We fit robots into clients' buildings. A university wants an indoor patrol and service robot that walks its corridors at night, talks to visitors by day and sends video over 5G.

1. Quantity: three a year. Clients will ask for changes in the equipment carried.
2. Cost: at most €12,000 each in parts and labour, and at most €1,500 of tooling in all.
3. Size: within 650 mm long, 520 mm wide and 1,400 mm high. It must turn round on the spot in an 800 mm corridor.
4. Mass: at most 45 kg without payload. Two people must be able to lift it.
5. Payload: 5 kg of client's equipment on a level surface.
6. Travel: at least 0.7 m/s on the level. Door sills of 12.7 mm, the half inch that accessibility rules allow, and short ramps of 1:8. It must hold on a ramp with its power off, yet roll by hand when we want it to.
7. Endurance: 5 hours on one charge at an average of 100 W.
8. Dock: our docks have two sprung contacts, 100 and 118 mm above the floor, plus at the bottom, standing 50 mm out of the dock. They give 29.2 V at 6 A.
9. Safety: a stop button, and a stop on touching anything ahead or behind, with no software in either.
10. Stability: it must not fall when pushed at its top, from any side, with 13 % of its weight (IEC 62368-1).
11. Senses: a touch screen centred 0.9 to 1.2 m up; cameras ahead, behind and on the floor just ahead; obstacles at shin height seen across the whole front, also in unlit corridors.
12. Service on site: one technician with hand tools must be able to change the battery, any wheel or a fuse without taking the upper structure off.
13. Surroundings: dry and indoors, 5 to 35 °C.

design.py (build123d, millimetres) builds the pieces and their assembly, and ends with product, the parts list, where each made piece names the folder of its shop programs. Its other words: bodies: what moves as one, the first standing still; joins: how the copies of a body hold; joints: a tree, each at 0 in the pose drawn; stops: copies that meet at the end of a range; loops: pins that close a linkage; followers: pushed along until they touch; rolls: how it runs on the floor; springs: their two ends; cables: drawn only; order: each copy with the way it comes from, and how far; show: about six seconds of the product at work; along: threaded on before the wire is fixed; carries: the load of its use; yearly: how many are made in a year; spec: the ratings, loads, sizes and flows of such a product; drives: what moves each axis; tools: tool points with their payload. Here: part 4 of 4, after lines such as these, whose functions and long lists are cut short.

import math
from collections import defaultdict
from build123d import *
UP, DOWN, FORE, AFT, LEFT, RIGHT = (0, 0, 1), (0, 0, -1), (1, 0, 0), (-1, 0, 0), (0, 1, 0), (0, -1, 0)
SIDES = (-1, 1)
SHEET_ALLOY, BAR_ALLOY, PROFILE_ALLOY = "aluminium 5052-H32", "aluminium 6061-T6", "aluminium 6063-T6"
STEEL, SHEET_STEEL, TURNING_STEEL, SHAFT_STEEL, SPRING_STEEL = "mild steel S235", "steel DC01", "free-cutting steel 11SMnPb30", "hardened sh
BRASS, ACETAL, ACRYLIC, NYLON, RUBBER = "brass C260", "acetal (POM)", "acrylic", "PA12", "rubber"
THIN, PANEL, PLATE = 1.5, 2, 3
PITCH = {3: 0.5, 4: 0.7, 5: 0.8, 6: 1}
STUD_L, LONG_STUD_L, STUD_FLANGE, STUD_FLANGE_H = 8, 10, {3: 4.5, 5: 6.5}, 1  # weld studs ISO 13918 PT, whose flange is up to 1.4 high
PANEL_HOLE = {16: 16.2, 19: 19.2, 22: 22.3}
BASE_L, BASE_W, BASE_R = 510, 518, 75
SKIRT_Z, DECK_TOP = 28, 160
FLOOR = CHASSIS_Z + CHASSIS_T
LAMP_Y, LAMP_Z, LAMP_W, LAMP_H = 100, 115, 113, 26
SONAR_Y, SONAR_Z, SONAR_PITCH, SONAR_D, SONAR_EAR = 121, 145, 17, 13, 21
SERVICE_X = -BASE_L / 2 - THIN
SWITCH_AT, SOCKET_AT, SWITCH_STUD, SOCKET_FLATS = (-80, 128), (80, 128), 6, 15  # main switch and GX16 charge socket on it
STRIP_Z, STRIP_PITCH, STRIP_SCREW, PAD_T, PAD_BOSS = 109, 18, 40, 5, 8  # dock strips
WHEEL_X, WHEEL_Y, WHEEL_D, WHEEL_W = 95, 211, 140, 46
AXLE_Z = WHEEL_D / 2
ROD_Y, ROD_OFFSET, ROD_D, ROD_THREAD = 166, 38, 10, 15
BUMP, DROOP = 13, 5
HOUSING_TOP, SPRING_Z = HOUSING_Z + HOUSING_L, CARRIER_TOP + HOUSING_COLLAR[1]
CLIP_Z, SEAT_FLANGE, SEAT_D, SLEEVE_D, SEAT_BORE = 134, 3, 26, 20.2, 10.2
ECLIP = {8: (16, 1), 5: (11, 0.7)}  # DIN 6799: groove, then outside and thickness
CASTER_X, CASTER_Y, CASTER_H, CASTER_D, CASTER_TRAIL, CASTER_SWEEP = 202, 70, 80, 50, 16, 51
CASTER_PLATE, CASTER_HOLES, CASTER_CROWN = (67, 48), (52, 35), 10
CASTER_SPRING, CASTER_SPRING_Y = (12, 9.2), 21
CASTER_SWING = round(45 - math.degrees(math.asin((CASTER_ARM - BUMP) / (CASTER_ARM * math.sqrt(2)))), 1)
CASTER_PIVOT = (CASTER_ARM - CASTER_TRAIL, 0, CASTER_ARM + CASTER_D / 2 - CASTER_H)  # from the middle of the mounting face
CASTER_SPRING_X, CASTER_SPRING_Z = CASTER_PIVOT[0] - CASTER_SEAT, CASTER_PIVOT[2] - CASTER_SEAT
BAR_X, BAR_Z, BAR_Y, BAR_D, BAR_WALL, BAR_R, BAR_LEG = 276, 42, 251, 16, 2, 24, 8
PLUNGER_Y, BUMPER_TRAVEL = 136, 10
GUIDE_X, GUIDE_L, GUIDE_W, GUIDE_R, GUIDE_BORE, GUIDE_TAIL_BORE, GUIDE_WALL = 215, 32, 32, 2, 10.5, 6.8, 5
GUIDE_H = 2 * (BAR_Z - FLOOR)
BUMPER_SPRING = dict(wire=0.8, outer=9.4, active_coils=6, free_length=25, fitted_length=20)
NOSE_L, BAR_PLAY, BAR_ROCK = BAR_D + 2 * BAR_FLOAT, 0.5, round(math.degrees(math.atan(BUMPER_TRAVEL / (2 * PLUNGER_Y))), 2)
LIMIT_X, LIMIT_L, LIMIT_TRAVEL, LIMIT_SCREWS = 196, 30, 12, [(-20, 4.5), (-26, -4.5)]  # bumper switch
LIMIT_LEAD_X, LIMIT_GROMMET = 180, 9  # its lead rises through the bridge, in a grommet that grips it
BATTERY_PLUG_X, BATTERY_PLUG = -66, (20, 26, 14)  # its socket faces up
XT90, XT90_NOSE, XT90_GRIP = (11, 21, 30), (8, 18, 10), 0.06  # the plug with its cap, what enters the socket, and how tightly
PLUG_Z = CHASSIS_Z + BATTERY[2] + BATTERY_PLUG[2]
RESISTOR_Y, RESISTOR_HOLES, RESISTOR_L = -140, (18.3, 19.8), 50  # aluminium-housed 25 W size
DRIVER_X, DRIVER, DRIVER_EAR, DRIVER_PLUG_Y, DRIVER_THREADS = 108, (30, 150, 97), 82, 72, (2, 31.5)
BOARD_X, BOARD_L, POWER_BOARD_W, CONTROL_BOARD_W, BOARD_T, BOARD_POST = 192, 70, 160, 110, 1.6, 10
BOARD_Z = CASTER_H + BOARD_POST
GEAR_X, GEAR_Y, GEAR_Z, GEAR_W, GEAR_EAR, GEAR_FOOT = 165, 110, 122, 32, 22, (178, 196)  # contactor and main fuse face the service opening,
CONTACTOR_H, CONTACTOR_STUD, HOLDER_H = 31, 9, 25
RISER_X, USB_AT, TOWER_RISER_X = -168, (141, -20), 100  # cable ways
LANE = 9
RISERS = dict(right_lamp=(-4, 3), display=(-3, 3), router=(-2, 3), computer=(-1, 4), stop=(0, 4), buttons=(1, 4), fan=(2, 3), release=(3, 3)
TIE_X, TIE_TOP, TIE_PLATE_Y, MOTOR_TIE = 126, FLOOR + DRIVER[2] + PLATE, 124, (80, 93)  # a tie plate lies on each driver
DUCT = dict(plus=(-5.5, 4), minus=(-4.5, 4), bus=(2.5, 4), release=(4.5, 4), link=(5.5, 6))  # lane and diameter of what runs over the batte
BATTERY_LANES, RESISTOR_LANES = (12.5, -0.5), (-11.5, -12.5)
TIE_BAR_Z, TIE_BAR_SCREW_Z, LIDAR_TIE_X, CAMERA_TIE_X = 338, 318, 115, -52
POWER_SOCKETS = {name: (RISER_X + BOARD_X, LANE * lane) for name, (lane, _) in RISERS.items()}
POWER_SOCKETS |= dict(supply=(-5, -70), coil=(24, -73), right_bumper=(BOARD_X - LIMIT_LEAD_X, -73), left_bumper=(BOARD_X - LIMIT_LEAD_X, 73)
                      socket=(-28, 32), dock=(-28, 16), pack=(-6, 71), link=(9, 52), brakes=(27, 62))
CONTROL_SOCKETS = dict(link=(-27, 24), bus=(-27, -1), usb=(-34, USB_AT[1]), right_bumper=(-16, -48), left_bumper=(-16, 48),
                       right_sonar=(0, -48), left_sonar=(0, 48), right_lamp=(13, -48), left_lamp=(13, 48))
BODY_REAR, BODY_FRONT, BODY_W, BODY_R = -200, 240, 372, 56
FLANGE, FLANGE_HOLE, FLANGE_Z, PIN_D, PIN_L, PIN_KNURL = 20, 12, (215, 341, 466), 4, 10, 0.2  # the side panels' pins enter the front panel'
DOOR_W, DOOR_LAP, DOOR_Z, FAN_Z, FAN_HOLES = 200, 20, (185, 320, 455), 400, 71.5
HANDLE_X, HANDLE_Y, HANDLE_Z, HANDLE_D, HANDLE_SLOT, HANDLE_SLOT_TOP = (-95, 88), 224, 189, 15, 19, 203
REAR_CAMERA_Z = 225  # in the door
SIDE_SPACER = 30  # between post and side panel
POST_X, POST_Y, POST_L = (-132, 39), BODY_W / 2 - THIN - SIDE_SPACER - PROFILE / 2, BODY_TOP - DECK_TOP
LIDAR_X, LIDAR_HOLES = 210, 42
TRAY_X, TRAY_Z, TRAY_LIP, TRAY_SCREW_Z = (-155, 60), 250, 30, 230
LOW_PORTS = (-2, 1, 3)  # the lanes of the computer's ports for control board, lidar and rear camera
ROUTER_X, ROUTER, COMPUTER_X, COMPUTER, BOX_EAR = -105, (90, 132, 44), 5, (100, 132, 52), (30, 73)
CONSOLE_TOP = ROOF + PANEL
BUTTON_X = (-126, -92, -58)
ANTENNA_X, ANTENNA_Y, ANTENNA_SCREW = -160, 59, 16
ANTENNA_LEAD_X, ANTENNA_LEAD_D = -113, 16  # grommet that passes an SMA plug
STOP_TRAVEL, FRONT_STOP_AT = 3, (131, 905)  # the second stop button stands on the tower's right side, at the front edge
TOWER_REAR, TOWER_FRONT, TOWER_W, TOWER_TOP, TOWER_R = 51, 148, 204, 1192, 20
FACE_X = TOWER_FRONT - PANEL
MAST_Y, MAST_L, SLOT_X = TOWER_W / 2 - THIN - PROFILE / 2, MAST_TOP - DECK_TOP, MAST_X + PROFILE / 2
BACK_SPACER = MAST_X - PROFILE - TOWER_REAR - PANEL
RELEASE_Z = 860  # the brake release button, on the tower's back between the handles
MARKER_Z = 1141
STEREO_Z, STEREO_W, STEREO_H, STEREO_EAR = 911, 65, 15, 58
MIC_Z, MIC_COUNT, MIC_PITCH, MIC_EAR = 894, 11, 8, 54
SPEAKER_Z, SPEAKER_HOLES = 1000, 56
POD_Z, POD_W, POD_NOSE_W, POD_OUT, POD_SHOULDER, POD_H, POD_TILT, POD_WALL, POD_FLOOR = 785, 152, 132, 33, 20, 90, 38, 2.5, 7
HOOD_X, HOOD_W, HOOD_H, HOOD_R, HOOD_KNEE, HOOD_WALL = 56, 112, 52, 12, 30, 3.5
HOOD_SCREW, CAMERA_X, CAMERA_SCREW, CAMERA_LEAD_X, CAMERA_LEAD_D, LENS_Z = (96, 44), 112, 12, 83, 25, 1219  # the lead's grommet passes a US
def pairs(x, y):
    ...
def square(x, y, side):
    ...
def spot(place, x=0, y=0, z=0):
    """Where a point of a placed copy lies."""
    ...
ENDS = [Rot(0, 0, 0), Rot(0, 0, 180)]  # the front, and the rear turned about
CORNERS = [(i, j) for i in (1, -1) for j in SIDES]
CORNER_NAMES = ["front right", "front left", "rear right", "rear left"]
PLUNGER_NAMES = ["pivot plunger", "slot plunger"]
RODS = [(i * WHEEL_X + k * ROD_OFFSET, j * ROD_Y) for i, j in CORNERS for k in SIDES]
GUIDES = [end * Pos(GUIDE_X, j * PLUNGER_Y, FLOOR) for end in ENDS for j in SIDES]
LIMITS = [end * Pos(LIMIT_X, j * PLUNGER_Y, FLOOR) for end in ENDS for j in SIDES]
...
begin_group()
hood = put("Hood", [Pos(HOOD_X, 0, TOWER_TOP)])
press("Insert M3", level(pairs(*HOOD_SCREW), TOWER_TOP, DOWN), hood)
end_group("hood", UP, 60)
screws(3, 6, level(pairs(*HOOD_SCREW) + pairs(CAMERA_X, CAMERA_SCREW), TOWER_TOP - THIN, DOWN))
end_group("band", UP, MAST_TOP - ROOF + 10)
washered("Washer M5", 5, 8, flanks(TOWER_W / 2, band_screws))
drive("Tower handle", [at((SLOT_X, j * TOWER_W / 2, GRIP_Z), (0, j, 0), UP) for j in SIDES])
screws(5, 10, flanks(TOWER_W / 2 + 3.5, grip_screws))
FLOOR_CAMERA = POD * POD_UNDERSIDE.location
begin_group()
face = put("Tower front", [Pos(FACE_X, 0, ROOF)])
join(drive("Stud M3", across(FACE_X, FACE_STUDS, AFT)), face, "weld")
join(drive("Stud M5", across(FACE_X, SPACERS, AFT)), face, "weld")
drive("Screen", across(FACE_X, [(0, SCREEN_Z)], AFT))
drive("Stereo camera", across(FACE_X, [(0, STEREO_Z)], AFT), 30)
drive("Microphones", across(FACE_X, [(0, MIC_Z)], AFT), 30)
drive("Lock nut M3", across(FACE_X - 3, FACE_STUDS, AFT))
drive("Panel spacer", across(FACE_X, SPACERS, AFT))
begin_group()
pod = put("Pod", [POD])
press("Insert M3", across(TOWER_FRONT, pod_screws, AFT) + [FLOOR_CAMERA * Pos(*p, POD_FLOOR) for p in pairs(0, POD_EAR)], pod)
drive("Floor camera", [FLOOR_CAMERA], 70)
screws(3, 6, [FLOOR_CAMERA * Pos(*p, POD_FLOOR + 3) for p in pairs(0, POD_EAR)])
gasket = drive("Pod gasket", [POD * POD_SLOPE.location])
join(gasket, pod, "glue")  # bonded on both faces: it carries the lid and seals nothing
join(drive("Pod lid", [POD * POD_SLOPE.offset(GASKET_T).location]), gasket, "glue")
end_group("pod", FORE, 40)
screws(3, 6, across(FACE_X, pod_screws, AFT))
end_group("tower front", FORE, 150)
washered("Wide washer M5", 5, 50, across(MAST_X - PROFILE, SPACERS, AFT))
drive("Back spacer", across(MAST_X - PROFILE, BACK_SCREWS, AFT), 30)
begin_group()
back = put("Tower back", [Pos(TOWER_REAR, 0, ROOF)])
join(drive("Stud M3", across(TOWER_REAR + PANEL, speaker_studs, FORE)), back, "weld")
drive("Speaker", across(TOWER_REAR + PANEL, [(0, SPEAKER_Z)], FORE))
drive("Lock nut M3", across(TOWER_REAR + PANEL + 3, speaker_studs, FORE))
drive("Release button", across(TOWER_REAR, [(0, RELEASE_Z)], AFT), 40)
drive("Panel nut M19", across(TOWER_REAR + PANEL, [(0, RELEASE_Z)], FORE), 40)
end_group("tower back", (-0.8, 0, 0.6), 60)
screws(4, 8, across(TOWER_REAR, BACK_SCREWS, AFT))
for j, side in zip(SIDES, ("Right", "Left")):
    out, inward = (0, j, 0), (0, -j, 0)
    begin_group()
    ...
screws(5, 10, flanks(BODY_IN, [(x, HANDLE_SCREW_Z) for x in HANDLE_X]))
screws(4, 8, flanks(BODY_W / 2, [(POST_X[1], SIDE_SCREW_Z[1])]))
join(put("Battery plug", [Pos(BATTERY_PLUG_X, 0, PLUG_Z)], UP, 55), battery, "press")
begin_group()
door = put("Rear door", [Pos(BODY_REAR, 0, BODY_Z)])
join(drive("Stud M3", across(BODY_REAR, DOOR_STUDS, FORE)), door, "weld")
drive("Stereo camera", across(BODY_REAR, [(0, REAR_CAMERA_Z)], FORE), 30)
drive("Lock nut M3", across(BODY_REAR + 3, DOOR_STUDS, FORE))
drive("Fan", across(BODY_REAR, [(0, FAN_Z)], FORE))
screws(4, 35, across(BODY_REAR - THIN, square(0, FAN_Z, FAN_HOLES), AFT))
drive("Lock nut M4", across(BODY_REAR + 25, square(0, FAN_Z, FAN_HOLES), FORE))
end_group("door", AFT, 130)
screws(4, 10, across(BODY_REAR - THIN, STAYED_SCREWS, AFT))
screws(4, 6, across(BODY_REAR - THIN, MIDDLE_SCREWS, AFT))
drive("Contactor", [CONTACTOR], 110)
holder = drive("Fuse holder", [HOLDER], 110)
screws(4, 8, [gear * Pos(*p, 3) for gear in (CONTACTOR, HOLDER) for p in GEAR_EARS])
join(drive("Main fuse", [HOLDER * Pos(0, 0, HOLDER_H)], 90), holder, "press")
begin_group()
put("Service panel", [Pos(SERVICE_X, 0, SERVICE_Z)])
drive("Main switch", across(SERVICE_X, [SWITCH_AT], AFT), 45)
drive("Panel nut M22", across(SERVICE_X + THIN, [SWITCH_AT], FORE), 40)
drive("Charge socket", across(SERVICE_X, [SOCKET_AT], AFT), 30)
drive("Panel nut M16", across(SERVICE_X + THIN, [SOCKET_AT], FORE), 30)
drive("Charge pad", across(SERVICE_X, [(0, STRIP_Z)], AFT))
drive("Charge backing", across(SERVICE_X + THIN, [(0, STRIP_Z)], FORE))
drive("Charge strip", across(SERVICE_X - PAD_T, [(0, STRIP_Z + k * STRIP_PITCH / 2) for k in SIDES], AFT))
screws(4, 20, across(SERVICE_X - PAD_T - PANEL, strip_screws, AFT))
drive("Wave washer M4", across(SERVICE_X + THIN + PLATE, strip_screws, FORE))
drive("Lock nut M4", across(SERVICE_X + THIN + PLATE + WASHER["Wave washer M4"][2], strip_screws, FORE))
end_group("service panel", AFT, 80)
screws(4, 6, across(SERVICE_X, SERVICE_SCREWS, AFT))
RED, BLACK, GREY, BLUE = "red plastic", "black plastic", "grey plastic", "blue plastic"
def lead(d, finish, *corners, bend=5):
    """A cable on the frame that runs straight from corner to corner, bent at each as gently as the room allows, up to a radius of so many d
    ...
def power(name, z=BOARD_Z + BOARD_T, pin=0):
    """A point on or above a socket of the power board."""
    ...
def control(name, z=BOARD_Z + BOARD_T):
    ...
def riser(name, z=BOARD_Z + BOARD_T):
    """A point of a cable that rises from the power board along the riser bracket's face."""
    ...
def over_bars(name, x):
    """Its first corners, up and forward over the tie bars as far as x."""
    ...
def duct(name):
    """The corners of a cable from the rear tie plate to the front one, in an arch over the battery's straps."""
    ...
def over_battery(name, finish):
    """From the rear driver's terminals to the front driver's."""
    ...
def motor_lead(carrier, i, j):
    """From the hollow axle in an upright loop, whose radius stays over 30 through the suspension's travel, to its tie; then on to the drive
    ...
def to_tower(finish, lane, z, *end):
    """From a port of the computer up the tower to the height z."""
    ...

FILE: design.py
def to_low_port(finish, port, *start):
    """On at the last point's height, then up in front of the tray to a lower port of the computer."""
    y = LANE * LOW_PORTS[port]
    return lead(4, finish, *start, (PORT_LANE, y, start[-1][2]), (PORT_LANE, y, LOW_PORT_Z), (PORT_X, y, LOW_PORT_Z))


def supply_tower(name, z, *end):
    """From the power board over the computer and up the tower, half a lane further out."""
    lane, d = RISERS[name]
    y, corners = LANE * (lane + math.copysign(0.5, lane)), over_bars(name, POST_X[1] + 20)
    return lead(d, RED, *corners, (TOWER_RISER_X, y, corners[-1][2]), (TOWER_RISER_X, y, z), *end)


def dock_lead(finish, z, back, pin):
    """From a strip's screw to the power board, in an upright service loop that comes back at the height back."""
    x, y, _ = power("dock")
    turn = -20 - (back - z) / 2
    return lead(2.5, finish, (SERVICE_X + 13, STRIP_SCREW, z), (DOCK_LANE, STRIP_SCREW, z), (DOCK_LANE, turn, z), (DOCK_LANE, turn, back), (DOCK_LANE, y + pin, back),
                (x, y + pin, back), (x, y + pin, BOARD_Z + BOARD_T))


def from_plug(j, z):
    """The first corners of a battery lead: from its pole up through the plug, and down again through the deck to the height z."""
    return [(BATTERY_PLUG_X, j * 5.5, PLUG_Z - XT90_NOSE[2]), (BATTERY_PLUG_X, j * 5.5, PLUG_BOW), (PLUG_LANE, j * LANE / 2, PLUG_BOW), (PLUG_LANE, j * LANE / 2, z)]


def supply_pin(i, j, z=BOARD_Z + BOARD_T):
    """A point on or above one of the four poles of the power board's supply plug."""
    x, y, _ = power("supply")
    return (x + 2.85 * i, y + 1 + 2.85 * j, z)


def bumper_lead(i, j, *end):
    """From a bumper switch straight up through its grommet, away from the wheel's carrier."""
    x, y = i * LIMIT_LEAD_X, j * PLUNGER_Y
    return lead(3, GREY, (x, y, FLOOR + GUIDE_H), (x, y, end[0][2]), *end, bend=3.2)


TERMINAL_X, TERMINAL_Z, LOOP_X, CROSS_Z = DRIVER_X + DRIVER[0] / 2 + 8, FLOOR + 75.5, 145, 148
PORT_X, PORT_Z, LOW_PORT_Z, PORT_LANE = COMPUTER_X + COMPUTER[0] / 2 + 1.5, TRAY_Z + 35, TRAY_Z + 12, 80
PLUG_BOW, PLUG_LANE, RESISTOR_Z = 195, -98, FLOOR + 7.5
SWITCH_X, BUTTON_Z, DOCK_LANE, ARCH_Z = SERVICE_X + 32.5, CONSOLE_TOP - 30, -236, 120
SWITCH_IN_Z, SWITCH_OUT_Z, IN_Z, OUT_Z = SWITCH_AT[1] - SWITCH_STUD, SWITCH_AT[1] + SWITCH_STUD, GEAR_Z - CONTACTOR_STUD, GEAR_Z + CONTACTOR_STUD
STUD_X, HOLDER_X, GEAR_IN, GEAR_OUT = -GEAR_X - CONTACTOR_H - 4, -GEAR_X - HOLDER_H + 8, GEAR_Y - GEAR_W / 2, GEAR_Y + GEAR_W / 2
PLUS_Y, MINUS_Y, LINK_Y, CAMERA_Y = (LANE * lane for lane in (*BATTERY_LANES, DUCT["link"][0], LOW_PORTS[2]))

cables = [
    # Battery and motor rails. The leads of the service panel and of the door lie in loops, and let them out by 140 or more.
    lead(4, RED, *from_plug(1, CROSS_Z), (PLUG_LANE, 75, CROSS_Z), (PLUG_LANE, PLUS_Y, TIE_TOP + 2), (-LOOP_X, PLUS_Y, TIE_TOP + 2), (-160, GEAR_OUT + 16, 128),
         (HOLDER_X, GEAR_OUT + 16, GEAR_Z), (HOLDER_X, GEAR_OUT, GEAR_Z)),
    lead(4, RED, (HOLDER_X, GEAR_IN, GEAR_Z + 4), (HOLDER_X, 80, GEAR_Z + 4), (-192, 58, CROSS_Z), (SWITCH_X, -122, CROSS_Z), (SWITCH_X, -122, SWITCH_IN_Z),
         (SWITCH_X, SWITCH_AT[0] - 2.5, SWITCH_IN_Z)),
    lead(4, RED, (SWITCH_X, SWITCH_AT[0] + 2.5, SWITCH_OUT_Z), (SWITCH_X, -12, SWITCH_OUT_Z), (-206, -12, IN_Z + 2), (-206, -85, IN_Z + 2), (STUD_X - 3, 3 - GEAR_Y, IN_Z + 2)),
    lead(4, RED, (STUD_X - 3, 2 - GEAR_Y, OUT_Z + 2), (STUD_X - 3, -80, 144), (-150, -64, 144), (-150, -64, TERMINAL_Z), (-TERMINAL_X, -64, TERMINAL_Z)),
    lead(4, BLACK, *from_plug(-1, TIE_TOP + 2), (-LOOP_X, MINUS_Y, TIE_TOP + 2), (-LOOP_X, MINUS_Y, TERMINAL_Z), (-TERMINAL_X, MINUS_Y, TERMINAL_Z)),
    over_battery("plus", RED),
    over_battery("minus", BLACK),
    # Power board: supply, precharge, return and the contactor's coil
    *[lead(4, RED, (supply_pin(-1, j)[0], 3 - GEAR_Y, z), supply_pin(-1, j, z), supply_pin(-1, j)) for j, z in ((-1, IN_Z - 1.5), (1, OUT_Z - 1))],
    lead(4, BLACK, (-TERMINAL_X, -57, TERMINAL_Z), (-155, -57, TERMINAL_Z), (-175, -60, ARCH_Z), supply_pin(1, 1, ARCH_Z), supply_pin(1, 1)),
    lead(3, GREY, (power("coil")[0] - 3, -GEAR_IN, IN_Z), power("coil", IN_Z, -3), power("coil", pin=-3)),
    # Brake resistor
    *[lead(3, colour, (x, RESISTOR_Y, RESISTOR_Z), (x, RESISTOR_Y, TIE_TOP + 1.5), (x + 40, LANE * lane, TIE_TOP + 1.5), (out, LANE * lane, TIE_TOP + 1.5), (out, LANE * lane, TERMINAL_Z),
           (out, y, TERMINAL_Z), (TERMINAL_X, y, TERMINAL_Z)) for colour, x, lane, out, y in zip((RED, BLACK), (-24, 24), RESISTOR_LANES, (151, LOOP_X), (-58, -64))],
    # Charging: the socket's lead has a third core for the pilot
    lead(4, BLACK, (SERVICE_X + 22, *SOCKET_AT), (-212, *SOCKET_AT), (-212, 2, 141), (-212, 2, 115), power("socket", 115), power("socket")),
    dock_lead(RED, STRIP_Z - STRIP_PITCH / 2, 144, 2),
    dock_lead(BLACK, STRIP_Z + STRIP_PITCH / 2, 136, -2),
    lead(4, RED, power("pack"), power("pack", GEAR_Z - 4), (HOLDER_X - 3, 84, GEAR_Z - 4), (HOLDER_X - 3, GEAR_IN, GEAR_Z - 4)),
    # Hub motors, and their brake release
    *[motor_lead(f"{corner} carrier", i, j) for corner, (i, j) in zip(CORNER_NAMES, CORNERS)],
    lead(3, "yellow plastic", power("brakes"), power("brakes", TERMINAL_Z), (-TERMINAL_X, POWER_SOCKETS["brakes"][1], TERMINAL_Z)),
    over_battery("release", "yellow plastic"),
    # Link between the boards, the drivers' bus and limit inputs, and the control board's sensors and lamps
    lead(6, GREY, (power("link")[0], LINK_Y, BOARD_Z + BOARD_T), (power("link")[0], LINK_Y, TIE_TOP + 3), *duct("link"), (142, LINK_Y, TIE_TOP + 3), control("link", TIE_TOP + 3), control("link")),
    lead(4, BLUE, control("bus"), control("bus", TERMINAL_Z), (TERMINAL_X, CONTROL_SOCKETS["bus"][1], TERMINAL_Z)),
    over_battery("bus", BLUE),
    *[bumper_lead(1, j, control(f"{side}_bumper", IN_Z), control(f"{side}_bumper")) for j, side in zip(SIDES, ("right", "left"))],
    *[bumper_lead(-1, j, (-LIMIT_LEAD_X, j * (POWER_BOARD_W / 2 - 1), BOARD_Z + BOARD_T + 3)) for j in SIDES],
    *[lead(3, colour, (x, j * y, z), (control(f"{side}_{unit}")[0], j * y, z), control(f"{side}_{unit}", z), control(f"{side}_{unit}"))
      for unit, colour, x, y, z in (("lamp", RED, SKIRT_IN - 22, LAMP_Y, LAMP_Z), ("sonar", GREY, SKIRT_IN - 8, SONAR_Y, SONAR_Z)) for j, side in zip(SIDES, ("right", "left"))],
    # Body
    to_low_port(BLUE, 0, control("usb", BOARD_Z + 4), (*USB_AT, BOARD_Z + 4), (*USB_AT, 185)),
    to_low_port(BLACK, 1, *[(x, LANE * LOW_PORTS[1], DECK_TOP + z) for x, z in ((LIDAR_X - 30, 8), (160, 8), (140, 2))]),
    to_low_port(BLUE, 2, *[(x, y, REAR_CAMERA_Z) for x, y in ((BODY_REAR + 20, 45), (-148, 45), (-148, -70), (-120, -70), (-120, CAMERA_Y), (-100, CAMERA_Y))],
                *[(x, CAMERA_Y, z) for x, z in ((CAMERA_TIE_X - 16, TRAY_Z - PLATE - 2), (CAMERA_TIE_X + 16, TRAY_Z - PLATE - 2), (40, REAR_CAMERA_Z))]),
    lead(4, RED, *over_bars("computer", COMPUTER_X - 40), (COMPUTER_X - 40, -LANE, TRAY_Z + COMPUTER[2])),
    lead(3, RED, riser("router"), riser("router", TRAY_Z + 20), (ROUTER_X - ROUTER[0] / 2 - 1.5, -2 * LANE, TRAY_Z + 20)),
    lead(5, BLUE, *[(x, y, TRAY_Z + 22) for x, y in ((ROUTER_X, ROUTER[1] / 2 + 1.5), (ROUTER_X, 95), (COMPUTER_X, 95), (COMPUTER_X, COMPUTER[1] / 2 + 1.5))]),
    lead(3, RED, riser("fan"), riser("fan", 260), *[(BODY_REAR + 12, y, z) for y, z in ((2 * LANE, 290), (75, 290), (75, 320), (2 * LANE, 320), (2 * LANE, FAN_Z - 40))]),
    lead(4, "yellow plastic", *over_bars("stop", -100), (-100, 0, 375), (-157, 0, 440), spot(STOP, z=-44.5), spot(STOP, z=-30)),
    # On to the second stop button, up behind the combs and forward between two lanes
    lead(4, "yellow plastic", spot(STOP, -5, z=-30), spot(STOP, -5, z=-44.5), (-157, -5, 425), (95, 0, 425), (95, 0, 500), (89, 0, 540), (89, 0, 700),
         (FRONT_STOP_AT[0], 0, 700), (FRONT_STOP_AT[0], -76, 700), (FRONT_STOP_AT[0], -76, FRONT_STOP_AT[1] - 7.5)),
    lead(4, GREY, *over_bars("buttons", -100), (-100, LANE, 390), (BUTTON_X[0], 4, 425), (BUTTON_X[0], 4, BUTTON_Z)),
    *[lead(3, GREY, (a, y, BUTTON_Z), (a, y, 438), (b, y, 438), (b, y, BUTTON_Z)) for a, b, y in zip(BUTTON_X, BUTTON_X[1:], (-4, 4))],
    *[lead(2.5, BLACK, (ANTENNA_LEAD_X, j * ANTENNA_Y, TRAY_Z + ROUTER[2] + 8), (ANTENNA_LEAD_X, j * ANTENNA_Y, CONSOLE_TOP + 6), (ANTENNA_X + 31.8, j * ANTENNA_Y, CONSOLE_TOP + 6)) for j in SIDES],
    # Tower
    supply_tower("display", 1010, (FACE_X - 12, -3.5 * LANE, 1010)),
    *[supply_tower(f"{side}_lamp", MARKER_Z, (SLOT_X, j * (TOWER_W / 2 - 24), MARKER_Z)) for j, side in zip(SIDES, ("right", "left"))],
    supply_tower("release", RELEASE_Z - 90, (TOWER_REAR + 26, 0, RELEASE_Z - 40), (TOWER_REAR + 26, 0, RELEASE_Z - 8.5)),
    to_tower(BLACK, -2.5, 1010, (FACE_X - 12, 1010)),
    to_tower(BLUE, -1.5, STEREO_Z, (FACE_X - 20, STEREO_Z)),
    to_tower(BLACK, -0.5, 1130, (CAMERA_LEAD_X, 1165), (CAMERA_LEAD_X, 1210), (CAMERA_X - 8, 1210)),
    to_tower(BLUE, 0.5, spot(FLOOR_CAMERA, z=42)[2], spot(FLOOR_CAMERA, z=42)[::2], spot(FLOOR_CAMERA, z=POD_FLOOR + 10)[::2]),
    to_tower(GREY, 1.5, MIC_Z, (FACE_X - 6, MIC_Z)),
    to_tower(GREY, 2.5, SPEAKER_Z, (TOWER_REAR + PANEL + 12.6, SPEAKER_Z)),
]


# ---------------------------------------------------------------- product

def thread(d, start, end, male=False, pitch=None):
    return {"male": male, "d": d, "pitch": pitch or PITCH[d], "from": list(start), "to": list(end)}


def tapped(d, points, z0, z1):
    return [thread(d, (x, y, z0), (x, y, z1)) for x, y in points]


def barrel(d, length):
    """The fine thread behind a panel part's collar."""
    return [thread(d, (0, 0, 0), (0, 0, -length), True, 1)]


def made(material, finish, *names):
    return {name: {"folder": name.lower().replace(" ", "_"), "material": material, "finish": finish} for name in names}


def bought(name, finish, grams, material="ABS", **more):
    return {"bought": name, "finish": finish, "grams": grams, "material": material, **more}


BLACK_COAT, GREY_COAT, WHITE_COAT = "#2b2b2d paint", "#3a3b3e paint", "#f4f4f4 paint"
HUB_MOTOR = "brushless hub motor 5.5 inch 24 V 100 W, 3 N m, with spring-applied brake 1.5 N m 24 V 3 W, Hall sensors, 1024-line encoder, two 6002-2RS bearings and solid tyre"
CASTER = "spring-loaded swivel castor 50 mm, 40 kg, trailing arm with 13 mm travel, preload 75 N, 2.5 N/mm, ball race, polyurethane tread"
LIMIT = "plunger switch, normally closed, 24 V 1 A, opens at 1.5 mm, 12 mm travel, with return spring"
LIDAR = "2D lidar 5 V 2 W, 360 degrees, with motor and encoder, USB"
STOP_BUTTON = "emergency stop button M16 with key lug, latching, two normally closed contacts, 24 V 3 A"
ANTENNA = "5G and Wi-Fi 6 antenna with round stand"
MARKER = "square LED marker lamp 12 V 1 W, M22"
CAMERA = "USB camera 5 V 1.5 W, 1080p"

pieces = {
    **made(BAR_ALLOY, "aluminium", "Chassis", "Carrier", "Bush housing", "Axle cap", "Deck standoff", "Panel spacer"),
    **made(PROFILE_ALLOY, "aluminium", "Post", "Mast"),
    **made(SHEET_ALLOY, "aluminium", "Caster bridge", "Right handle bracket", "Left handle bracket", "Front stay", "Rear stay", "Computer tray", "Trim strip",
           "Gear bracket", "Tie plate", "Riser bracket", "Tie bar"),
    **made(SHEET_ALLOY, BLACK_COAT, "Deck", "Control panel", "Handle plate"),
    **made(SHEET_ALLOY, GREY_COAT, "Front panel", "Rear door", "Top plate", "Tower band"),
    **made(SHEET_ALLOY, WHITE_COAT, "Right panel", "Left panel", "Tower front", "Tower back"),
    **made(SHEET_STEEL, BLACK_COAT, "Skirt", "Skirt tab", "Skirt rim", "Service panel"),
    **made(SHEET_STEEL, "zinc steel", "Battery tray", "Battery strap"),
    **made(STEEL, "black paint", "Bumper bar"),
    **made(SHAFT_STEEL, "steel", "Guide rod"),
    **made(TURNING_STEEL, "blackened steel", "Plunger"),
    **made(SPRING_STEEL, "steel", "Wheel spring", "Bumper spring"),
    **made(ACETAL, "white plastic", "Spring seat", "Bumper guide", "Charge backing"),
    **made(ACETAL, BLACK, "End foot"),
    **made(RUBBER, "black rubber", "Pod gasket"),
    **made(BRASS, "nickel", "Charge strip"),
    **made(NYLON, WHITE_COAT, "Hood", "Pod"),
    **made(NYLON, "#333336 plastic", "Stop wedge", "Charge pad", "Cable comb"),
    **made(ACRYLIC, "white plastic", "Pod lid"),
    **made("FR4", "green plastic", "Power board", "Control board"),
    "Hub stator": bought(HUB_MOTOR, "steel", 900, STEEL),
    "Hub rotor": bought(HUB_MOTOR, "black paint", 680, "aluminium A380"),
    "Hub brake": bought(HUB_MOTOR, "zinc steel", 140, STEEL),
    "Hub lining": bought(HUB_MOTOR, "dark grey plastic", 7, "phenolic laminate"),
    "Hub tyre": bought(HUB_MOTOR, "black rubber", 320, "rubber"),
    "Hub bearing": bought(HUB_MOTOR, "steel", 30, "bearing steel 100Cr6"),
    "Bush": bought("self-lubricating polymer plain bush ISO 3547 10 x 12 x 12", "#d8c878 plastic", 0.6, ACETAL),
    **{name: bought("rubber buffer ring 18 x 10 x 10, 70 Shore A", "black rubber", 2.5, "rubber CR") for name in ("Rebound buffer", "Bump buffer")},
    "Bumper buffer": bought("rubber buffer ring 14 x 10 x 4, 70 Shore A", "black rubber", 0.4, "rubber CR"),
    "Caster plate": bought(CASTER, "zinc steel", 85, STEEL),
    "Caster fork": bought(CASTER, "zinc steel", 70, STEEL),
    "Caster arm": bought(CASTER, "zinc steel", 50, STEEL),
    "Caster spring": bought(CASTER, "steel", 6, SPRING_STEEL),
    "Caster wheel": bought(CASTER, "grey rubber", 40, "PA6"),
    "Tube plug": bought("ribbed plug for 16 x 2 tube", "black rubber", 1, "TPE"),
    "Bumper switch": bought(LIMIT, BLACK, 10),
    "Switch pin": bought(LIMIT, RED, 0.5, "acetal (POM)"),
    "Battery": bought("LiFePO4 battery pack 25.6 V 20 Ah with BMS protection and thermistor", BLUE, 4800),
    "Battery plug": bought("XT90-S anti-spark plug with cap, 40 A", "yellow plastic", 12, "PA6"),
    "Battery foam": bought("self-adhesive foam tape 30 x 3", "black rubber", 2, "foam"),
    "Brake resistor": bought("wirewound resistor 10 ohm 25 W in an aluminium housing", "aluminium", 14, PROFILE_ALLOY),
    "Motor driver": bought("dual-channel hub servo driver 24 V, 15 A a channel, RS485, with two brake outputs, a 24 V brake release input that works unpowered, "
                           "forward and reverse limit inputs and brake chopper", "black paint", 450, "aluminium 6063-T6", threads=tapped(4, pairs(*DRIVER_THREADS), DRIVER[2], DRIVER[2] - 8)),
    "Contactor": bought("DC contactor 24 V coil 2 W, 80 A", BLACK, 90),
    "Fuse holder": bought("holder for a MAXI blade fuse, 58 V 60 A, with shrouded terminals", BLACK, 35, "PA6"),
    "Main fuse": bought("MAXI blade fuse 30 A 58 V", "green plastic", 6, "PA6"),
    "Main switch": bought("rotary battery switch 24 V 50 A, M22 with key lug", RED, 60, threads=barrel(22, 14)),
    "Charge socket": bought("charge socket GX16, 3 poles, 30 V 7 A", "nickel", 14, "zinc", threads=barrel(16, 10)),
    "Headlamp": bought("LED headlamp 24 V 4 W with two reflectors", "#f2f2ee plastic", 90, "PC"),
    "Sonar": bought("ultrasonic ranging module 5 V 0.1 W", "aluminium", 8),
    "Lidar base": bought(LIDAR, BLACK, 70, threads=tapped(3, square(0, 0, LIDAR_HOLES), 0, 7)),
    "Lidar head": bought(LIDAR, "#4a4a4c plastic", 45, "PC"),
    "Lidar lens": bought(LIDAR, "#3a2226 plastic", 1, "acrylic"),
    "Lifting handle": bought("bow handle 183 mm, M6", "black paint", 110, BAR_ALLOY, threads=tapped(6, [(k * (HANDLE_X[1] - HANDLE_X[0]) / 2, 0) for k in SIDES], 0, 15)),
    "Tower handle": bought("bow handle 160 mm with eared flanges", "black paint", 105, "aluminium A380"),
    "Computer": bought("fanless computer 9 to 36 V 35 W", "dark grey paint", 1100, "aluminium 6063-T6"),
    "Router": bought("5G and Wi-Fi 6 router 9 to 50 V 10 W", "aluminium", 530, "aluminium 6063-T6"),
    "Fan": bought("fan 80 x 25, 12 V 1.5 W", BLACK, 80),
    "Antenna foot": bought(ANTENNA, "#e4e6e6 plastic", 70, threads=tapped(4, [(k * ANTENNA_SCREW, 0) for k in SIDES], 0, 8)),
    "Antenna": bought(ANTENNA, BLACK, 45),
    "Stop switch": bought(STOP_BUTTON, "stainless steel", 22, "zinc", threads=barrel(16, 12)),
    "Stop head": bought(STOP_BUTTON, "#d01c28 plastic", 5),
    "Push button": bought("lit push button M19, 12 V", "#8f7be8 plastic", 18, threads=barrel(19, 14)),
    "Release button": bought("momentary push button M19, normally open, 24 V 3 A", "yellow plastic", 18, threads=barrel(19, 14)),
    "Marker lamp": bought(MARKER, "dark grey plastic", 14, threads=barrel(22, 14)),
    "Marker lens": bought(MARKER, "white plastic", 1, "PC"),
    "Screen": bought("10.6 inch touch screen 12 V 6 W, open frame", "#aebfbd plastic", 520),
    "Stereo camera": bought("stereo depth camera 5 V 2 W, USB", BLACK, 70),
    "Floor camera": bought("structured-light depth camera 5 V 2 W, USB", "#565e60 plastic", 90),
    "Microphones": bought("linear microphone array 5 V 0.3 W, USB", BLACK, 12),
    "Speaker": bought("speaker 66 mm with amplifier, 5 V 3 W, USB", BLACK, 110),
    "Camera": bought(CAMERA, BLACK, 70, threads=tapped(3, pairs(0, CAMERA_SCREW), 0, 7)),
    "Camera lens": bought(CAMERA, "#3a2226 plastic", 8),
    "Corner bracket": bought("corner bracket 2028 for 20 series profile", "aluminium", 10, "aluminium A380"),
    **{f"{name} grommet": bought(f"cable grommet {size}", "black rubber", grams, "rubber") for name, size, grams in
       (("Deck", "96 x 22 for 3 mm sheet", 9), ("Tower", "96 x 22 for 2 mm sheet", 8), ("Round", "22 for 3 mm sheet", 3), ("Battery", "64 x 32 for 3 mm sheet", 7),
        ("Hood", "25 for 1.5 mm sheet", 3), ("Antenna", "16 for 4 mm sheet", 2), ("Bumper", "9 for 3 mm sheet, split, gripping a 3 mm cable", 1))},
    **{f"Cable tie {d}": bought("cable tie 2.5 x 100", BLACK, 0.1, "PA6") for d in (3, 4, 6)},
    **{name: bought(f"hex spacer M4 x {length:g}, male and female", "nickel", length / 3, "brass C360", threads=[thread(4, (0, 0, 0), (0, 0, -5), True), thread(4, (0, 0, length), (0, 0, length - 10))])
       for name, length in (("Side spacer", SIDE_SPACER), ("Back spacer", BACK_SPACER))},
    **{f"T-nut M{d}": bought(f"T-slot nut M{d} with spring ball, slot 6", "zinc steel", 3, STEEL, threads=[thread(d, (0, 0, -0.6), (0, 0, -5.1))]) for d in (4, 5)},
    **{f"Panel nut M{d}": bought(f"panel nut M{d} x 1", "nickel", 3, "brass C360", threads=[thread(d, (0, 0, 0), (0, 0, 3), pitch=1)]) for d in PANEL_HOLE},

    **{name: {"bought": name.replace("Screw", "ISO7380"), "finish": "stainless steel"} for name in PLACES if name.startswith("Screw")},
    **{f"Lock nut M{d}": {"bought": f"ISO10511 M{d}"} for d in (3, 4, 5)},
    "Washer M5": {"bought": "ISO7089 M5"},
    **{f"Wide washer M{d}": bought(f"large washer ISO 7093 M{d}", "zinc steel", grams, STEEL) for d, grams in ((3, 0.35), (4, 0.8), (5, 1.5))},
    "Bar washer": bought("large washer ISO 7093 M4, black", "blackened steel", 0.8, STEEL),
    "Wave washer M4": {"bought": "DIN137 M4"},
    **{f"Clinch nut M{d}": {"bought": f"CLINCH M{d}"} for d in (4, 5)},
    **{f"E-clip {d}": {"bought": f"DIN6799 {d}"} for d in ECLIP},
    **{name: bought(f"weld stud ISO 13918 PT M{d} x {length}, {grade}", finish, grams, material, threads=[thread(d, (0, 0, 1.5), (0, 0, length), True)])
       for name, d, length, grade, finish, grams, material in (("Stud M3", 3, STUD_L, "AlMg3", "aluminium", 0.2, SHEET_ALLOY), ("Stud M5", 5, LONG_STUD_L, "AlMg3", "aluminium", 0.5, SHEET_ALLOY),
                                                               ("Steel stud M3", 3, LONG_STUD_L, "steel 4.8", "copper", 0.6, STEEL))},
    "Panel pin": bought(f"self-clinching pilot pin {PIN_D} x {PIN_L}, knurled under its head", "stainless steel", 1, "stainless steel 304"),
    "Clinch stud M5": {"bought": "STUD M5x12"},
    "Board standoff": {"bought": f"STANDOFF M3x{BOARD_POST}"},
    "Insert M3": {"bought": "INSERT M3x4"},
}

joints, stops, drives, springs, followers, loops = [], [], [], [], [], []
for n, (corner, (i, j)) in enumerate(zip(CORNER_NAMES, CORNERS), 1):
    carrier, wheel, fork, arm, roller = (f"{corner} {part}" for part in ("carrier", "wheel", "fork", "arm", "roller"))
    swivel = Pos(i * CASTER_X, j * CASTER_Y, CASTER_H)
    joints += [
        {"name": f"{corner} suspension", "type": "slide", "on": "frame", "moves": carrier, "at": [i * WHEEL_X, j * ROD_Y, AXLE_Z], "axis": UP, "range": [-DROOP, BUMP]},
        {"name": wheel, "type": "hinge", "on": carrier, "moves": wheel, "at": [i * WHEEL_X, j * WHEEL_Y, AXLE_Z], "axis": LEFT},
        {"name": f"{corner} swivel", "type": "hinge", "on": "frame", "moves": fork, "at": spot(swivel), "axis": UP},
        {"name": arm, "type": "hinge", "on": fork, "moves": arm, "at": spot(swivel, *CASTER_PIVOT), "axis": LEFT, "range": [0, CASTER_SWING]},
        {"name": roller, "type": "hinge", "on": arm, "moves": roller, "at": [i * CASTER_X - CASTER_TRAIL, j * CASTER_Y, CASTER_D / 2], "axis": LEFT},
    ]
    stops += [{"joint": f"{corner} suspension", "at": end, "between": [f"Bush housing-{2 * n}", f"{buffer} buffer-{2 * n}"]} for end, buffer in ((BUMP, "Bump"), (-DROOP, "Rebound"))]
    stops += [{"joint": arm, "at": end, "between": [f"Caster arm-{n}", f"Caster fork-{n}"]} for end in (0, CASTER_SWING)]
    drives.append({"joint": wheel, "by": [f"Hub stator-{n}", f"Hub rotor-{n}"], "rated": 3, "peak": 8, "speed": 660, "brake": True})
    for k, seat in zip((2 * n - 1, 2 * n), pairs(CASTER_SPRING_X, CASTER_SPRING_Y)):
        springs += [{"copy": f"Wheel spring-{k}", "from": [carrier, [*RODS[k - 1], SPRING_Z]], "to": ["frame", [*RODS[k - 1], CLIP_Z - SEAT_FLANGE]]},
                    {"copy": f"Caster spring-{k}", "from": [arm, spot(swivel, *seat, CASTER_SPRING_Z)], "to": [fork, spot(swivel, *seat, -CASTER_CROWN)]}]
for n, (end, name, way) in enumerate(zip(ENDS, ("front", "rear"), (AFT, FORE))):
    bar, plungers = f"{name} bumper", [f"{name} {part}" for part in PLUNGER_NAMES]
    for k, plunger in enumerate(plungers, 2 * n + 1):
        guide, pin = GUIDES[k - 1], f"switch pin {k}"
        joints += [{"name": plunger, "type": "slide", "on": "frame", "moves": plunger, "at": spot(guide, GUIDE_L, 0, GUIDE_H / 2), "axis": way, "range": [0, BUMPER_TRAVEL]},
                   {"name": pin, "type": "slide", "on": "frame", "moves": pin, "at": spot(LIMITS[k - 1], z=GUIDE_H / 2), "axis": way, "range": [0, LIMIT_TRAVEL]}]
        stops += [{"joint": plunger, "at": 0, "between": [f"E-clip 5-{k}", f"Bumper guide-{k}"]},
                  {"joint": plunger, "at": BUMPER_TRAVEL, "between": [f"Bumper buffer-{k}", f"Bumper guide-{k}"]}]
        springs.append({"copy": f"Bumper spring-{k}", "from": ["frame", spot(guide, GUIDE_WALL, 0, GUIDE_H / 2)], "to": [plunger, spot(guide, GUIDE_WALL + BUMPER_SPRING["fitted_length"], 0, GUIDE_H / 2)]})
        followers.append({"joint": pin, "between": [f"Switch pin-{k}", f"Plunger-{k}"], "toward": -1})
    # The pivot plunger's nose only locates the bar, as a ball would; the other nose, in its slot, keeps it level
    joints.append({"name": bar, "type": "ball", "on": plungers[0], "moves": bar, "at": spot(end, BAR_X, -PLUNGER_Y, BAR_Z), "axis": UP,
                   "range": {"tilt": [-BAR_PLAY, BAR_PLAY], "lean": [-BAR_PLAY, BAR_PLAY], "turn": [-BAR_ROCK, BAR_ROCK]}})
    loops.append({"between": [bar, plungers[1]], "type": "slot", "at": spot(end, BAR_X, PLUNGER_Y, BAR_Z), "axis": UP, "along": LEFT})
joints += [
    {"name": "lidar", "type": "hinge", "on": "frame", "moves": "lidar head", "at": [LIDAR_X, 0, DECK_TOP], "axis": UP},
    {"name": "stop button", "type": "slide", "on": "frame", "moves": "stop head", "at": spot(STOP), "axis": tuple(-STOP_SEAT.z_dir), "range": [0, STOP_TRAVEL],
     "holds_by": ["Stop head-1", "Stop switch-1"]},
    {"name": "front stop button", "type": "slide", "on": "frame", "moves": "front stop head", "at": spot(FRONT_STOP), "axis": LEFT, "range": [0, STOP_TRAVEL],
     "holds_by": ["Stop head-2", "Stop switch-2"]},
]
drives.append({"joint": "lidar", "by": ["Lidar base-1", "Lidar head-1"], "rated": 0.01, "peak": 0.02, "speed": 3600})

product = {
    "name": "Indoor 5G patrol and service robot",
    "yearly": 3,
    "pieces": pieces,
    "bodies": dict(BODIES),
    "joins": JOINS,
    "joints": joints,
    "stops": stops,
    "drives": drives,
    "springs": springs,
    "followers": followers,
    "loops": loops,
    "rolls": {"along": FORE, "wheels": [[f"{corner} {part}", f"{piece}-{n}"] for part, piece in (("wheel", "Hub tyre"), ("roller", "Caster wheel")) for n, corner in enumerate(CORNER_NAMES, 1)]},
    "cables": cables,
    "order": GROUPS[0],  # the cables are laid and plugged in before each cover goes on, and have no steps of their own
    "tools": [{"on": "Control panel-1", "at": [0, 0, CONSOLE_TOP], "payload_kg": 5}],
    "carries": [{"on": ["Control panel-1"], "newtons": 50}],
    "show": [
        {"light": True, "seconds": 0.3},
        {"move": {"roll": 700, "lidar": 1440}, "seconds": 1.6},
        {"move": {"roll": 820, "lidar": 2160}, "seconds": 0.8, "steady": True},
        {"move": {"roll": 827, "front pivot plunger": 7, "front slot plunger": 0, "lidar": 2520}, "seconds": 0.4},
        {"move": {"roll": 740, "front pivot plunger": 0, "front slot plunger": 0, "lidar": 3240, **{f"{corner} swivel": 180 for corner in CORNER_NAMES}}, "seconds": 0.8},
        {"move": {"roll": 480, "lidar": 4860}, "seconds": 1.8, "steady": True},
        {"move": {"roll": 473, "rear pivot plunger": 7, "rear slot plunger": 7, "stop button": STOP_TRAVEL, "lidar": 5220}, "seconds": 0.4},
    ],
    "spec": {"size": [2 * BAR_X + BAR_D, BASE_W, TOWER_TOP + HOOD_H], "grams": 41500, "volts": 25.6, "watts": 100, "run_hours": 5},
}
